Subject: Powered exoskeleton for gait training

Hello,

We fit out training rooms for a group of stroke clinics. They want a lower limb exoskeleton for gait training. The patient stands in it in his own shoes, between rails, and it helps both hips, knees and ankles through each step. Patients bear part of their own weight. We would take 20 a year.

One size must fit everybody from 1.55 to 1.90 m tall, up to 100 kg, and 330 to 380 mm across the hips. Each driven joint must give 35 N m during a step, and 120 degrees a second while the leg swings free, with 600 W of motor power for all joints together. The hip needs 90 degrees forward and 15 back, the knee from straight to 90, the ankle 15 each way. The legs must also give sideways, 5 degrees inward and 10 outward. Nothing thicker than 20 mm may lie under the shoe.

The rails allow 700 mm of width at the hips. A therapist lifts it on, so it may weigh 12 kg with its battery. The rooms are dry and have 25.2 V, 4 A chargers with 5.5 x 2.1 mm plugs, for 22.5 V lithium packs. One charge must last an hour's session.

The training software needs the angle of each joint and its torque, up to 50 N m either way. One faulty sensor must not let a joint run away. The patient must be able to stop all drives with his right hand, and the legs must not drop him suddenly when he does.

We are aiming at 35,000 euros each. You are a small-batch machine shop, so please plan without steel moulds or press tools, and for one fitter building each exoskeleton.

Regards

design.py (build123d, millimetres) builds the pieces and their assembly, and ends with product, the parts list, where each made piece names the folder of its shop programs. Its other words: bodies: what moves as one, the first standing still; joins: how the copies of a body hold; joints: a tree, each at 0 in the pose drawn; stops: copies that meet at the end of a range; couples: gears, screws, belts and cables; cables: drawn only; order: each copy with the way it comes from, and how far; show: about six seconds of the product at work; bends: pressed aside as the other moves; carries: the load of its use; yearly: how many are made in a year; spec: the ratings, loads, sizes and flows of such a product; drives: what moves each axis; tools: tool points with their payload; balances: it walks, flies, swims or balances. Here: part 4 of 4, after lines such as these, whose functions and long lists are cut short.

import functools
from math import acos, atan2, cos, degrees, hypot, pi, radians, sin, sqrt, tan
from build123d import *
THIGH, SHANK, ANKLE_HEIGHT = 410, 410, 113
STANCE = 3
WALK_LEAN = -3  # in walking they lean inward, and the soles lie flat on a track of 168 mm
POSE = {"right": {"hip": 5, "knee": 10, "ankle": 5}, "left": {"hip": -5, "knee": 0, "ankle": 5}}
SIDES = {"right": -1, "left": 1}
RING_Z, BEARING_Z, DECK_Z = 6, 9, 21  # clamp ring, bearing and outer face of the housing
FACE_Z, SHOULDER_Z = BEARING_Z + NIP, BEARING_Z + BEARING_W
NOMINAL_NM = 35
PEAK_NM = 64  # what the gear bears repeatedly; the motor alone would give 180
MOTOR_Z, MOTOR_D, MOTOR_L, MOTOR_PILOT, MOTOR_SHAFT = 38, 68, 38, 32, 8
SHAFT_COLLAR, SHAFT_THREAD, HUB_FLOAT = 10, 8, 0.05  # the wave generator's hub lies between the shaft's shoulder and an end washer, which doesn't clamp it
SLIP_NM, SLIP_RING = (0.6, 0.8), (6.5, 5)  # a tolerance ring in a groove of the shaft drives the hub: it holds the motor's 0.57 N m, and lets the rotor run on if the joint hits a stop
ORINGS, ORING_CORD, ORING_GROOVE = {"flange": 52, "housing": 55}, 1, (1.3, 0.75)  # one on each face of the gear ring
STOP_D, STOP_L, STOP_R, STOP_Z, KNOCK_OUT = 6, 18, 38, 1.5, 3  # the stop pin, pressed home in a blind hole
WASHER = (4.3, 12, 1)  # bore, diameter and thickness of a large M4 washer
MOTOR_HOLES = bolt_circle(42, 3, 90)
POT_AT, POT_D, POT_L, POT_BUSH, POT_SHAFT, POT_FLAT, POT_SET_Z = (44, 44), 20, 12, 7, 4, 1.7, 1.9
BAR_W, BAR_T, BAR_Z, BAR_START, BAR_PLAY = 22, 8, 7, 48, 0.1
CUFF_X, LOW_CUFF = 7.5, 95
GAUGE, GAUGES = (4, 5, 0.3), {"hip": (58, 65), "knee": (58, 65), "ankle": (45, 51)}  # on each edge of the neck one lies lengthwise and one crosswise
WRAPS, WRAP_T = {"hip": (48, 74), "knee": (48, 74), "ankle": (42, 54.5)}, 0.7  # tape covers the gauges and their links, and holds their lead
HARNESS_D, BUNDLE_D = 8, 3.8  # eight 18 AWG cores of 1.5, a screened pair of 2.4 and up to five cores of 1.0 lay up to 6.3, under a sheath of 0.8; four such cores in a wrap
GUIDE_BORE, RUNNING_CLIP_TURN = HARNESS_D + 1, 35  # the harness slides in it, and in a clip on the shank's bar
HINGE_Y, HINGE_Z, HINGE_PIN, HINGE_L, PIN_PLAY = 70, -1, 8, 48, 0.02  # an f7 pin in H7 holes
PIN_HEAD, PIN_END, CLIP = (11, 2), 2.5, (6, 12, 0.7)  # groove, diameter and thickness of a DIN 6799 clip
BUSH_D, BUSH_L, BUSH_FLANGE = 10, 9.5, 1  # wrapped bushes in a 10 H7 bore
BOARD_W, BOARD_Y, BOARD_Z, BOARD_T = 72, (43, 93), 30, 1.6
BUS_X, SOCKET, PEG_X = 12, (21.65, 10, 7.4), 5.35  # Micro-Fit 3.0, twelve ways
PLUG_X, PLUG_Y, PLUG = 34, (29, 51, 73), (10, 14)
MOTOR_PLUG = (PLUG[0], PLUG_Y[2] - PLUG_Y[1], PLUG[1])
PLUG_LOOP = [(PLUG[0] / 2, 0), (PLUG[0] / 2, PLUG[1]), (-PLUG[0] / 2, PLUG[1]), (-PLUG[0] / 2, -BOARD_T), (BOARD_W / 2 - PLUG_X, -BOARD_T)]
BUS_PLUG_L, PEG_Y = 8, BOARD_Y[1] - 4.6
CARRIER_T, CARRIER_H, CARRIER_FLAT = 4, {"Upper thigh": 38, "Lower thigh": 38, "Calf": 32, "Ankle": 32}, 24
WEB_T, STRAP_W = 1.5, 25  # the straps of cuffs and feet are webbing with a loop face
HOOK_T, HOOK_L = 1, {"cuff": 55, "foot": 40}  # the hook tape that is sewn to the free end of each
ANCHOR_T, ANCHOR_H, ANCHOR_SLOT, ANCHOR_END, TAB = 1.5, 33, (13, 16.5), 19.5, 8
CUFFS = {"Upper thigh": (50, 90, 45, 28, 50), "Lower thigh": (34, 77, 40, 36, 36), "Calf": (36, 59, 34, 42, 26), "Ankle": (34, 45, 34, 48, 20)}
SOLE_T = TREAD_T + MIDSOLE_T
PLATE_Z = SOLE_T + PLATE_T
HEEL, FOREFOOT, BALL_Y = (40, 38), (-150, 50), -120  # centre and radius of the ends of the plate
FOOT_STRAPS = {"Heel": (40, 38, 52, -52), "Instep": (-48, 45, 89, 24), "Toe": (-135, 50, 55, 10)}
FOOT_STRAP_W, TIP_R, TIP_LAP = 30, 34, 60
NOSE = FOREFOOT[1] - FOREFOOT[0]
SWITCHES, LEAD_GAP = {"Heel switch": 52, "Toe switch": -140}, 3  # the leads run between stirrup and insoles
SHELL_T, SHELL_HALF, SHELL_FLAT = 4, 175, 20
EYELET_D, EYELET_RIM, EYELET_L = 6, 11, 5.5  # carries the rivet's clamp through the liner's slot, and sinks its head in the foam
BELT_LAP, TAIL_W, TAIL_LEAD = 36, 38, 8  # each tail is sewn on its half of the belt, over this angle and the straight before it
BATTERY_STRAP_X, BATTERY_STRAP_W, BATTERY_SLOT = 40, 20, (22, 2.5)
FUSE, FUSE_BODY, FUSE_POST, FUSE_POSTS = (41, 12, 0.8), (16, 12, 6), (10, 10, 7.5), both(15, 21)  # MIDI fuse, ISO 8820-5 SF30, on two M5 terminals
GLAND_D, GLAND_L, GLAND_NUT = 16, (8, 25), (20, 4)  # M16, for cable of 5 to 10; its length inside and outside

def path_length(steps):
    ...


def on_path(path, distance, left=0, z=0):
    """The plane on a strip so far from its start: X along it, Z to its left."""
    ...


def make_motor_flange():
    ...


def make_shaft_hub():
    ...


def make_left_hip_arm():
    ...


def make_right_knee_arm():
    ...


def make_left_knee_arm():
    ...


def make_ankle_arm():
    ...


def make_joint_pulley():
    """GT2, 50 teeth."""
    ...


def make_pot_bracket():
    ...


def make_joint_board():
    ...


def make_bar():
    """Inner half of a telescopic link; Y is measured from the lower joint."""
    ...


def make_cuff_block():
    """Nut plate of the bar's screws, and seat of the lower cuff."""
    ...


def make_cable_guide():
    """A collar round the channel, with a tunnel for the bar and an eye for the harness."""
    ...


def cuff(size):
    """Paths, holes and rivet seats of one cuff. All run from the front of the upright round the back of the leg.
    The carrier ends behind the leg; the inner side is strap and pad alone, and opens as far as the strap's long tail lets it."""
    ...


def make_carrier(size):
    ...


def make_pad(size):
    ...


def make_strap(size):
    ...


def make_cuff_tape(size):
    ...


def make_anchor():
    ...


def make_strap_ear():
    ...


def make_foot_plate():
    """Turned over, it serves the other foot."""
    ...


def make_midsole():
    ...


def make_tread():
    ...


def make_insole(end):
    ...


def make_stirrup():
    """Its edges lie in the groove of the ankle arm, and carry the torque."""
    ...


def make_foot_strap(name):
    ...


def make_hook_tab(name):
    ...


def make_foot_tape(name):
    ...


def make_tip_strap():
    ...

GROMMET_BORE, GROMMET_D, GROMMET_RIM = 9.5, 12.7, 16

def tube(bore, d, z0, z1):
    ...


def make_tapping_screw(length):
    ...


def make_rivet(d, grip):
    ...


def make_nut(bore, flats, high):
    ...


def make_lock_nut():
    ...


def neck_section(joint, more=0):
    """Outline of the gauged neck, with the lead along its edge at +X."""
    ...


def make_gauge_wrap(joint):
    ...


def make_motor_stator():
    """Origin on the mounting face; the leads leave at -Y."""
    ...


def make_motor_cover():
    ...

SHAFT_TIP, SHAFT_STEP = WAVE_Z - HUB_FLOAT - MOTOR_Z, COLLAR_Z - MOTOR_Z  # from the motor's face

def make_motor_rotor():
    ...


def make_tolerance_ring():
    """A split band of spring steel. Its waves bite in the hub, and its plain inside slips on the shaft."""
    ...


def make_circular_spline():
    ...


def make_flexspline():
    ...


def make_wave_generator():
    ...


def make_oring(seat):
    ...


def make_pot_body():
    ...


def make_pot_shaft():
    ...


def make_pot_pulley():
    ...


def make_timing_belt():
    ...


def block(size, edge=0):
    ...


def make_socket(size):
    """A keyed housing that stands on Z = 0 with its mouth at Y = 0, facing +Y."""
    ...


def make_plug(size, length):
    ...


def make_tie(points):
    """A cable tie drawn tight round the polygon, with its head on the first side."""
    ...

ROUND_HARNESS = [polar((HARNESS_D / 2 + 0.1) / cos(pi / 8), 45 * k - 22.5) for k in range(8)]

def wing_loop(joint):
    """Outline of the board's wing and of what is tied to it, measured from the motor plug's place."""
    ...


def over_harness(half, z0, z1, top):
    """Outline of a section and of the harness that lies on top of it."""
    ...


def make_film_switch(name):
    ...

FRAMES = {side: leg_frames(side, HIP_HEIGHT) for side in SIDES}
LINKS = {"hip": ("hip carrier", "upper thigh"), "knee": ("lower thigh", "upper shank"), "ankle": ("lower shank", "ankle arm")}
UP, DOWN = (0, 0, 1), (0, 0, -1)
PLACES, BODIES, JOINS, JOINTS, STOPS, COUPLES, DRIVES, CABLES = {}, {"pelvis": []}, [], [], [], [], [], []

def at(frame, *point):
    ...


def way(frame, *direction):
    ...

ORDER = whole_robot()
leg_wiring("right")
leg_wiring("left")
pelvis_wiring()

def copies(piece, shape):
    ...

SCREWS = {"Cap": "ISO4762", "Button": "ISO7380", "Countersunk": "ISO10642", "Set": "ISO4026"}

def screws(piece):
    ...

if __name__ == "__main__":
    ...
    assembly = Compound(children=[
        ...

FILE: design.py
        *copies("Left hip arm", make_left_hip_arm()),  # Left hip arm
        *copies("Right knee arm", make_right_knee_arm()),  # Right knee arm
        *copies("Left knee arm", make_left_knee_arm()),  # Left knee arm
        *copies("Ankle arm", make_ankle_arm()),  # Ankle arm
        *copies("Strain gauge", block(GAUGE)),  # Strain gauge
        *copies("Gauge wrap", make_gauge_wrap("hip")),  # Gauge wrap
        *copies("Ankle gauge wrap", make_gauge_wrap("ankle")),  # Ankle gauge wrap
        *copies("Flexspline", make_flexspline()),  # Flexspline
        *copies("Circular spline", make_circular_spline()),  # Circular spline
        *copies("Wave generator", make_wave_generator()),  # Wave generator
        *copies("Shaft hub", make_shaft_hub()),  # Shaft hub
        *copies("O-ring", make_oring("flange")),  # O-ring
        *copies("Housing O-ring", make_oring("housing")),  # Housing O-ring
        *copies("Motor flange", make_motor_flange()),  # Motor flange
        *copies("Motor stator", make_motor_stator()),  # Motor stator
        *copies("Motor rotor", make_motor_rotor()),  # Motor rotor
        *copies("Motor cover", make_motor_cover()),  # Motor cover
        *copies("Tolerance ring", make_tolerance_ring()),  # Tolerance ring
        *copies("Joint pulley", make_joint_pulley()),  # Joint pulley
        *copies("Timing belt", make_timing_belt()),  # Timing belt
        *copies("Pot pulley", make_pot_pulley()),  # Pot pulley
        *copies("Pot bracket", make_pot_bracket()),  # Pot bracket
        *copies("Pot body", make_pot_body()),  # Pot body
        *copies("Pot shaft", make_pot_shaft()),  # Pot shaft
        *copies("Pot nut", make_nut(POT_BUSH, 10, 2)),  # Pot nut
        *copies("Joint board", make_joint_board()),  # Joint board
        *copies("Board spacer", tube(3.2, 6, 0, BOARD_Z - DECK_Z)),  # Board spacer
        *copies("Bus socket", make_socket(SOCKET)),  # Bus socket
        *copies("Bus plug", make_plug(SOCKET, BUS_PLUG_L)),  # Bus plug
        *copies("Bus terminator", make_plug(SOCKET, BUS_PLUG_L)),  # Bus terminator
        *copies("Motor socket", make_socket(MOTOR_PLUG)),  # Motor socket
        *copies("Motor plug", make_plug(MOTOR_PLUG, PLUG_Y[1] - PLUG_Y[0])),  # Motor plug
        *copies("Plug tie", make_tie(PLUG_LOOP)),  # Plug tie
        *copies("Hip tie", make_tie(wing_loop("hip"))),  # Hip tie
        *copies("Knee tie", make_tie(wing_loop("knee"))),  # Knee tie
        *copies("Lead tie", make_tie(neck_section("hip", WRAP_T)[-1:] + neck_section("hip", WRAP_T)[:-1])),  # Lead tie
        *copies("Cable guide", make_cable_guide()),  # Cable guide
        *copies("Channel tie", make_tie(ROUND_HARNESS)),  # Channel tie
        *copies("Bar tie", make_tie(over_harness((BAR_W - BAR_PLAY) / 2, BAR_Z, BAR_Z + BAR_T, BAR_Z + BAR_T))),  # Bar tie
        *copies("Bar", make_bar()),  # Bar
        *copies("Cuff block", make_cuff_block()),  # Cuff block
        *copies("Upper thigh carrier", make_carrier("Upper thigh")),  # Upper thigh carrier
        *copies("Lower thigh carrier", make_carrier("Lower thigh")),  # Lower thigh carrier
        *copies("Calf carrier", make_carrier("Calf")),  # Calf carrier
        *copies("Ankle carrier", make_carrier("Ankle")),  # Ankle carrier
        *copies("Upper thigh pad", make_pad("Upper thigh")),  # Upper thigh pad
        *copies("Lower thigh pad", make_pad("Lower thigh")),  # Lower thigh pad
        *copies("Calf pad", make_pad("Calf")),  # Calf pad
        *copies("Ankle pad", make_pad("Ankle")),  # Ankle pad
        *copies("Upper thigh strap", make_strap("Upper thigh")),  # Upper thigh strap
        *copies("Lower thigh strap", make_strap("Lower thigh")),  # Lower thigh strap
        *copies("Calf strap", make_strap("Calf")),  # Calf strap
        *copies("Ankle strap", make_strap("Ankle")),  # Ankle strap
        *copies("Upper thigh hook tape", make_cuff_tape("Upper thigh")),  # Upper thigh hook tape
        *copies("Lower thigh hook tape", make_cuff_tape("Lower thigh")),  # Lower thigh hook tape
        *copies("Calf hook tape", make_cuff_tape("Calf")),  # Calf hook tape
        *copies("Ankle hook tape", make_cuff_tape("Ankle")),  # Ankle hook tape
        *copies("Strap anchor", make_anchor()),  # Strap anchor
        *copies("Stirrup", make_stirrup()),  # Stirrup
        *copies("Foot plate", make_foot_plate()),  # Foot plate
        *copies("Strap ear", make_strap_ear()),  # Strap ear
        *copies("Tread", make_tread()),  # Tread
        *copies("Midsole", make_midsole()),  # Midsole
        *copies("Heel switch", make_film_switch("Heel switch")),  # Heel switch
        *copies("Toe switch", make_film_switch("Toe switch")),  # Toe switch
        *copies("Heel insole", make_insole("heel")),  # Heel insole
        *copies("Fore insole", make_insole("toe")),  # Fore insole
        *copies("Heel strap", make_foot_strap("Heel")),  # Heel strap
        *copies("Heel hook tab", make_hook_tab("Heel")),  # Heel hook tab
        *copies("Instep strap", make_foot_strap("Instep")),  # Instep strap
        *copies("Instep hook tab", make_hook_tab("Instep")),  # Instep hook tab
        *copies("Toe strap", make_foot_strap("Toe")),  # Toe strap
        *copies("Toe hook tab", make_hook_tab("Toe")),  # Toe hook tab
        *copies("Tip strap", make_tip_strap()),  # Tip strap
        *copies("Tip hook tab", make_hook_tab("Tip")),  # Tip hook tab
        *copies("Heel hook tape", make_foot_tape("Heel")),  # Heel hook tape
        *copies("Instep hook tape", make_foot_tape("Instep")),  # Instep hook tape
        *copies("Toe hook tape", make_foot_tape("Toe")),  # Toe hook tape
        *copies("Tip hook tape", make_foot_tape("Tip")),  # Tip hook tape
        *copies("Cuff rivet", make_rivet(4, CARRIER_T + ANCHOR_T)),  # Cuff rivet
        *copies("Strap rivet", make_rivet(4, CARRIER_T + WEB_T + WASHER[2])),  # Strap rivet
        *copies("Belt rivet", make_rivet(4, WEB_T + SHELL_T + EYELET_L)),  # Belt rivet
        *copies("Foot rivet", make_rivet(3, 3 * WEB_T)),  # Foot rivet
        *copies("Large washer", tube(*WASHER[:2], 0, WASHER[2])),  # Large washer
        *copies("Lock nut M5", make_lock_nut()),  # Lock nut M5
        *copies("Insert M3", tube(3, 4, -6, 0)),  # Insert M3
        *copies("Insert M4", tube(4, 5, -6, 0)),  # Insert M4
        *copies("Insert M5", tube(5, 6, -6, 0)),  # Insert M5
        *copies("Tapping screw 2.9x8", make_tapping_screw(8)),  # Tapping screw 2.9x8
        *copies("Tapping screw 2.9x9.5", make_tapping_screw(9.5)),  # Tapping screw 2.9x9.5
        *screws("Button screw M3x6"),  # Button screw M3x6
        *screws("Button screw M3x8"),  # Button screw M3x8
        *screws("Button screw M3x10"),  # Button screw M3x10
        *screws("Button screw M3x16"),  # Button screw M3x16
        *screws("Button screw M4x8"),  # Button screw M4x8
        *screws("Button screw M4x10"),  # Button screw M4x10
        *screws("Button screw M5x8"),  # Button screw M5x8
        *screws("Button screw M5x12"),  # Button screw M5x12
        *screws("Button screw M5x14"),  # Button screw M5x14
        *screws("Button screw M5x16"),  # Button screw M5x16
        *screws("Cap screw M3x10"),  # Cap screw M3x10
        *screws("Cap screw M4x8"),  # Cap screw M4x8
        *screws("Cap screw M4x12"),  # Cap screw M4x12
        *screws("Cap screw M5x16"),  # Cap screw M5x16
        *screws("Cap screw M5x20"),  # Cap screw M5x20
        *screws("Countersunk screw M3x8"),  # Countersunk screw M3x8
        *screws("Countersunk screw M3x12"),  # Countersunk screw M3x12
        *screws("Countersunk screw M4x10"),  # Countersunk screw M4x10
        *screws("Countersunk screw M4x12"),  # Countersunk screw M4x12
        *screws("Set screw M3x4"),  # Set screw M3x4
    ])


def made(name, material, finish, **more):
    return {name: {"folder": name.lower().replace(" ", "_"), "material": material, "finish": finish, **more}}


def bought(name, what, finish=None, grams=None, **more):
    return {name: {"bought": what, **({"finish": finish} if finish else {}), **({"grams": grams} if grams else {}), **more}}


def thread(d, pitch, start, end, male=False):
    return {"male": male, "d": d, "pitch": pitch, "from": list(start), "to": list(end)}


ALLOY, SHEET, STAINLESS = "aluminium 7075-T6", "aluminium 5052-H32", "stainless steel 304"
BLACK, WEBBING = "#1b1c1f anodised", "#17181a fabric"
MOTOR = "Maxon EC 60 flat brushless motor 24 V 100 W, 220 mN m, with cover, Hall sensors and thermistor, shaft stepped, grooved and tapped M4"
GEAR = "strain wave reducer CSD-20-160-2A"
BEARING = "sealed crossed roller bearing 50x66x8"
POT = "precision potentiometer 10 kOhm, 340 degrees, 4 mm stainless shaft"
STOP = "latching emergency stop button 22 mm, 24 V 2 A"
PIECES = [
    *[made(f"{side.title()} shell", "PP", "#c9a273 plastic") for side in SIDES],
    made("Back plate", ALLOY, "aluminium"), made("Backing plate", SHEET, "aluminium"), made("Back clamp", SHEET, "aluminium"),
    made("Liner", "foam", "#d9dade foam"), made("Flap facing", "fabric", "#141a28 fabric"),
    *[made(n, "fabric", WEBBING) for n in ("Belt half", "Long tail", "Short tail", "Strap ear", *[f"{n} strap" for n in (*FOOT_STRAPS, "Tip", *CUFFS)], *[f"{n} hook tab" for n in (*FOOT_STRAPS, "Tip")])],
    *[made(n, "foam", "#1d1e20 foam") for n in ("Battery pad", "Heel insole", "Fore insole", *[f"{size} pad" for size in CUFFS])],
    made("Pot bracket", SHEET, BLACK),
    *[made(n, ALLOY, BLACK) for n in ("Stirrup", "Foot plate", *[f"{size} carrier" for size in CUFFS])],
    *[made(n, ALLOY, BLACK) for n in ("Housing", "Bar", "Cuff block", "Hip knuckle", "Ankle arm", *[f"{s.title()} {j} arm" for s in SIDES for j in ("hip", "knee")])],
    *[made(n, ALLOY, "aluminium") for n in ("Hip bracket", "Clamp ring", "Motor flange", "Output hub", "Shaft hub", "Joint pulley", "Shell sleeve")],
    made("Strap anchor", STAINLESS, "stainless steel"), made("Tread", "rubber", "black rubber"), made("Midsole", "cork", "#2a2623 cork"), made("Stop buffer", "acetal (POM)", "white plastic"),
    made("Cable guide", "PA12", "#1d1e20 plastic"),
    made("Rear box", "PA12", "#e6e8ea plastic"), made("Rear lid", "ABS", "#e6e8ea plastic"), made("Switch box", "PA12", "#4c5257 plastic"), made("Switch lid", "PA12", "#4c5257 plastic"),
    made("Joint board", "FR4", "#15181a plastic"), made("Main board", "FR4", "green plastic"), made("Power board", "FR4", "green plastic"),
    bought("Motor stator", MOTOR, "#2a2b2e plastic", 268, material="steel", threads=[thread(4, 0.7, (x, y, 0), (x, y, 7.5)) for x, y in MOTOR_HOLES]),
    bought("Motor cover", MOTOR, "#151618 paint", 22, material="aluminium"),
    bought("Motor rotor", MOTOR, "steel", 180, material="steel", threads=[thread(4, 0.7, (0, 0, SHAFT_TIP), (0, 0, SHAFT_TIP + SHAFT_THREAD))]),
    bought("Circular spline", GEAR, "steel", 70, material="steel"), bought("Flexspline", GEAR, "steel", 20, material="steel"), bought("Wave generator", GEAR, "steel", 40, material="steel"),
    bought("Bearing outer ring", BEARING, "steel", 45, material="steel"), bought("Bearing inner ring", BEARING, "steel", 35, material="steel"),
    *[bought(n, f"ORING {ORINGS[seat]}x{ORING_CORD}", "black rubber", material="rubber NBR") for n, seat in (("O-ring", "flange"), ("Housing O-ring", "housing"))],
    bought("Stop pin", f"hardened and ground dowel pin {STOP_D}x{STOP_L}, 60 HRC", "steel", 4, material="bearing steel 100Cr6"),

    bought("Tolerance ring", f"torque-limiting tolerance ring {MOTOR_SHAFT}x{SLIP_RING[1]}, slips at {SLIP_NM[0]} to {SLIP_NM[1]} N m", "stainless steel", 0.2, material="stainless spring steel 301"),
    bought("Hinge pin", f"hardened and ground hinge pin {HINGE_PIN} f7 x {HINGE_L}, with head and groove", "steel", 21, material="bearing steel 100Cr6"), bought("Hinge clip", f"DIN6799 {CLIP[0]}"),
    bought("Hinge bush", f"flanged plain bush {HINGE_PIN}x{BUSH_D}x{BUSH_L}, steel-backed PTFE", "steel", 2.7, material="steel"),
    bought("Liner eyelet", f"flanged brass spacer 4.2x{EYELET_D}x{EYELET_L}", "brass", 1, material="brass"),
    bought("Large washer", "large washer 4.3x12x1, ISO 7093", "zinc steel", 0.8, material="steel"), bought("Lock nut M5", "ISO7040 M5"),
    bought("Feed clip", f"nylon P-clip for {HARNESS_D} mm cable", "black plastic", 0.6, material="PA6"),
    bought("Running clip", f"steel P-clip with a plastic-coated eye, {GUIDE_BORE} mm", "black paint", 3.5, material="steel"),
    *[bought(f"{n} hook tape", f"sew-on hook tape {width} mm, {HOOK_L[kind]} long", WEBBING, 0.5, material="fabric")
      for kind, width, names in (("cuff", STRAP_W, CUFFS), ("foot", FOOT_STRAP_W, FOOT_STRAPS), ("foot", STRAP_W, ["Tip"])) for n in names],
    bought("Battery strap", f"hook and loop cinch strap {BATTERY_STRAP_W} mm", WEBBING, 6, material="fabric"),
    *[bought(n, "adhesive butyl rubber tape", "black rubber", grams, material="rubber") for n, grams in (("Gauge wrap", 1.6), ("Ankle gauge wrap", 1.1))],
    bought("Pot body", POT, "aluminium", 11, threads=[thread(POT_BUSH, 0.75, (0, 0, FACE_Z), (0, 0, FACE_Z - 4.6), True)]), bought("Pot shaft", POT, "stainless steel", 3),
    bought("Pot nut", "panel nut M7x0.75", "steel", 1, threads=[thread(POT_BUSH, 0.75, (0, 0, 0), (0, 0, 2))]),
    bought("Pot pulley", "GT2 timing pulley, 20 teeth, 4 mm bore", "aluminium", 3, material="aluminium", threads=[thread(3, 0.5, (6, 0, POT_SET_Z), (2, 0, POT_SET_Z))]),
    bought("Timing belt", "GT2 timing belt 196 x 4", "#4a4c4a rubber", 1, material="rubber"),
    bought("Strain gauge", "foil strain gauge 350 ohm", "#b8792e plastic", 0.05),
    *[bought(n, f"resistive film contact switch, 18 mm, {tail} tail", "#2c3a2c plastic", 0.5) for n, tail in zip(SWITCHES, ("short", "long"))],
    bought("Board spacer", "nylon spacer 3.2x6x9", "black plastic", 0.2, material="PA6"),
    bought("Bus socket", "Micro-Fit 3.0 right-angle header, 12 ways, 8.5 A a pin", "black plastic", 2.6), bought("Bus plug", "Micro-Fit 3.0 keyed plug, 12 ways, 8.5 A a pin", "black plastic", 2.4),
    bought("Bus terminator", "Micro-Fit 3.0 keyed plug, 12 ways, with a 120 ohm resistor", "black plastic", 1.8),
    bought("Motor socket", "keyed in-line socket, 3 power ways 13 A and 6 signal ways", "#202124 plastic", 4), bought("Motor plug", "keyed in-line plug, 3 power ways 13 A and 6 signal ways", "#202124 plastic", 4),
    *[bought(f"{n} tie", "nylon cable tie 3.6 mm", "#c8c8c4 plastic" if n in ("Channel", "Lead") else "black plastic", 0.4, material="PA6", flexible=True) for n in ("Plug", "Hip", "Knee", "Channel", "Lead", "Bar", "Relief", "Socket")],
    bought("Buckle", f"side-release buckle for {TAIL_W} mm webbing, adjustable at both ends", "#2b2d30 plastic", 17, material="acetal (POM)"),
    bought("Battery", "lithium polymer pack 6S 22.5 V 12 Ah with 80 A protection, balancer and thermistor", "#28447c plastic", 1600),
    *[bought(f"Battery {n}", f"keyed and latching battery {n}, 2 poles, 90 A", "yellow plastic", 7.5) for n in ("socket", "plug")],
    bought("Contactor", "power relay, 24 V coil, 70 A contact", "black plastic", 38), bought("Main fuse", "MIDI bolt-down fuse 32 V 60 A", "yellow plastic", 4),
    bought("Fuse post", "solder-in screw terminal M5, 85 A", "tin", 5, material="brass", threads=[thread(5, 0.8, (0, 0, FUSE_POST[2]), (0, 0, 0))]),
    bought("Ring lug", "right-angle crimp ring lug M5, 6 mm2", "tin", 1.8, material="copper"), bought("Feed socket", "Micro-Fit 3.0 upright header, 12 ways, 8.5 A a pin", "black plastic", 2.2),
    bought("Stop switch", STOP, "yellow plastic", 22, threads=[thread(22, 1, (0, 0, 0), (0, 0, -12), True)]), bought("Stop mushroom", STOP, "red plastic", 8),
    bought("Stop nut", "panel nut M22x1", "black plastic", 2, threads=[thread(22, 1, (0, 0, 0), (0, 0, 4))]),
    bought("Charge socket", "JACK 5.5x2.1"), bought("Socket nut", "panel nut M8x1", "steel", 1, threads=[thread(8, 1, (0, 0, 0), (0, 0, 2))]),
    bought("Cable gland", f"GLAND M{GLAND_D}", "#9a9ea2 plastic"),
    bought("Gland nut", f"gland locknut M{GLAND_D}x1.5", "#9a9ea2 plastic", 1, threads=[thread(GLAND_D, 1.5, (0, 0, 0), (0, 0, GLAND_NUT[1]))]),
    bought("Power switch", "SWITCH rocker"), bought("Grommet", f"rubber grommet, {GROMMET_BORE} bore, for a {GROMMET_D} hole in a 2 mm wall", "black rubber", 0.6, material="rubber"),
    bought("Cuff rivet", f"RIVET 4x{CARRIER_T + ANCHOR_T}"), bought("Strap rivet", f"RIVET 4x{CARRIER_T + WEB_T + WASHER[2]}"),
    bought("Belt rivet", f"RIVET 4x{WEB_T + SHELL_T + EYELET_L}"), bought("Foot rivet", f"RIVET 3x{3 * WEB_T}"),
    bought("Insert M3", "INSERT M3x6"), bought("Insert M4", "INSERT M4x6"), bought("Insert M5", "INSERT M5x6"),
    # every machine screw goes in with medium threadlocker, which is not listed as a join
    *[bought(n, f"{({**SCREWS, 'Tapping': 'TAPPING'})[n.split()[0]]} {n.split()[2]}") for n in PLACES if " screw " in n],
]

WEARER_KG, FOOT_KG = 100, 2  # heaviest wearer; his foot with its shoe


def stride(swinging, standing, angles):
    """Hip, knee and ankle of the swinging leg, then of the standing one, in degrees of flexion."""
    names = [(side, joint) for side in (swinging, standing) for joint in LINKS]
    return {f"{side} {joint}": angle - POSE[side][joint] for (side, joint), angle in zip(names, angles)}


GAIT = [(8, 55, -10, 8, 8, 0), (48, 62, 8, 0, 4, 4), (26, 4, 0, -14, 6, 16), (16, 14, -2, -12, 36, -16)]  # toe off, mid swing, heel strike, weight shift
TRACK = {f"{side} hip sideways": WALK_LEAN - STANCE for side in SIDES}
SHOW = [{"move": {**TRACK, **stride(*legs, angles)}, "seconds": 0.7} for legs in (("left", "right"), ("right", "left")) for angles in GAIT]


def cuff_load(size):
    """The peak torque of the joint above, pressing the leg into the back of the lower cuff."""
    path, place = cuff(size)["carrier"][0], PLACES[f"{size} carrier"][0]
    back = on_path(path, path_length(path[2][:5]) + path_length(path[2][5:6]) / 2, CARRIER_T / 2)
    return {"on": f"{size} carrier-1", "newtons": round(1000 * PEAK_NM / (THIGH - LOW_CUFF)), "way": way(place, 0, -1, 0), "at": at(place, *back.origin)}


CUFF_LOADS = [cuff_load(size) for size in ("Lower thigh", "Ankle")]
SOLE = FRAMES["right"]["sole"]
BALL_LOAD = {"on": "Foot plate-1", "newtons": round(1000 * NOMINAL_NM / -BALL_Y), "way": way(SOLE, *UP), "at": at(SOLE, 0, BALL_Y, SOLE_T)}  # the drive's share of push-off
NOSE_LOAD = {"on": "Foot plate-1", "newtons": round(1000 * NOMINAL_NM / (NOSE - 2)), "way": way(SOLE, *UP), "at": at(SOLE, 0, 2 - NOSE, SOLE_T)}  # the same with the heel lifted

product = {
    "name": "Lower limb rehabilitation exoskeleton",
    "yearly": 20,
    "pieces": {name: entry for piece in PIECES for name, entry in piece.items()},
    "bodies": BODIES, "joins": JOINS, "joints": sorted(JOINTS, key=lambda j: "sideways" not in j["name"]), "stops": STOPS, "couples": COUPLES, "drives": DRIVES,
    # the payload is the foot alone: thigh and shank lie in the cuffs, and the drives assist their muscles
    "tools": [{"on": f"Foot plate-{k}", "at": at(FRAMES[side]["sole"], 0, BALL_Y / 2, PLATE_Z), "payload_kg": FOOT_KG} for k, side in enumerate(SIDES, 1)],
    # Rails
    #   pack     22.5 V, 36 A peak   battery with its protection -> battery plug -> 60 A fuse on the power board, in 6 mm2 wire
    #   charge   25.2 V, 4 A   socket in the box's floor -> the power board's blocking diode and 5 A fuse -> pack; the socket's pin is dead without a charger
    #   drives   22.5 V, 18 A a leg at most, which the main board shares out among its three joints   60 A fuse -> first contactor -> second contactor -> the power board's 30 A fuse for each leg -> left feed, and right feed through the switch box
    #            -> hip, knee and ankle boards in a chain; each pole has four thin-walled 18 AWG cores and four pins of 8.5 A
    #   precharge   1.15 A at most   the first contactor closes alone, and the power board's 22 ohm across the second fill the boards' 4.14 mF in 0.5 s; the second closes within 0.7 V of the pack, on 18 A at most
    #            the main board reads the rail at each start: if it is live with both open, jumps up with the first, or is not full in 1 s, a contact is welded or a leg shorted, and the start is refused
    #   return   32 A at most   what the motors generate while the contactors are open -> the power board's return diode -> pack
    #   logic    22.5 V, 0.6 A   the power board's 2 A fuse -> main board's 1 A fuse -> two cores of the right feed to the power switch -> main board's 3.3 V converter, and a core to every joint board
    #   on each joint board, from the logic core   12 V, 20 mA for the gate drivers; 5 V, 0.2 A for Hall sensors and bridge; 3.3 V, 0.1 A for processor, bus and potentiometer
    # Loads and inputs
    #   6 motors, 4.2 A rated, 10.9 A at most when driving and 5.3 A when braking: the MOSFET bridge of the joint's board, with a shunt under each phase that reads both ways -> three yellow wires -> motor plug -> red, white and black leads
    #   18 Hall sensors and 6 thermistors: the grey lead of each motor -> motor plug -> black lead -> Hall socket
    #   6 potentiometers: black three-core lead -> pot socket; a slipped belt shows as 1 degree of difference from the Hall count, and the joint is braked
    #   6 torque bridges: a grey lead each -> wing socket; the joint's board checks them against the motor current, and brakes the joint if they read over 10 N m outside the range that it allows
    #   4 foot switches: a red and black pair each -> wing sockets of the ankle boards
    #   stop button: a red and black pair from the main board through the right feed, in series with the coils of both contactors, either of which cuts all six drives; it also clears their latches, which only a new start sets, after the button has been pressed and released once
    #                the joint boards stay alive, and damp their joints by chopping the low side of the bridge at the braking limit; the windings are never shorted outright
    #   2 contactor coils, 0.1 A: a red and black pair each from a MOSFET and diode of the main board
    #   CAN bus, 1 Mbit/s: main board -> power board -> a screened pair in each feed and harness -> a 120 ohm plug at each ankle; if a joint falls silent, the contactors open; there are no brakes and no fans
    "cables": CABLES, "order": ORDER,
    "bends": [["Long tail-1", "Upper thigh carrier-2"]],  # the raised thigh pushes the hanging webbing aside
    "balances": True,  # it walks, but it is the wearer who keeps the balance, with crutches or rails; empty, it hangs on a stand
    "show": [*SHOW, {"move": dict.fromkeys(SHOW[0]["move"], 0), "seconds": 0.6}],
    "carries": [{"on": [f"{end} insole-{k}" for end in ("Heel", "Fore") for k in (1, 2)], "newtons": WEARER_KG * 10}],
    "spec": {"grams": 12000, "volts": 22.5, "watts": 600, "loads": [*[{"joint": f"right {joint}", "newton_metres": NOMINAL_NM} for joint in LINKS], *CUFF_LOADS, BALL_LOAD, NOSE_LOAD]},
}
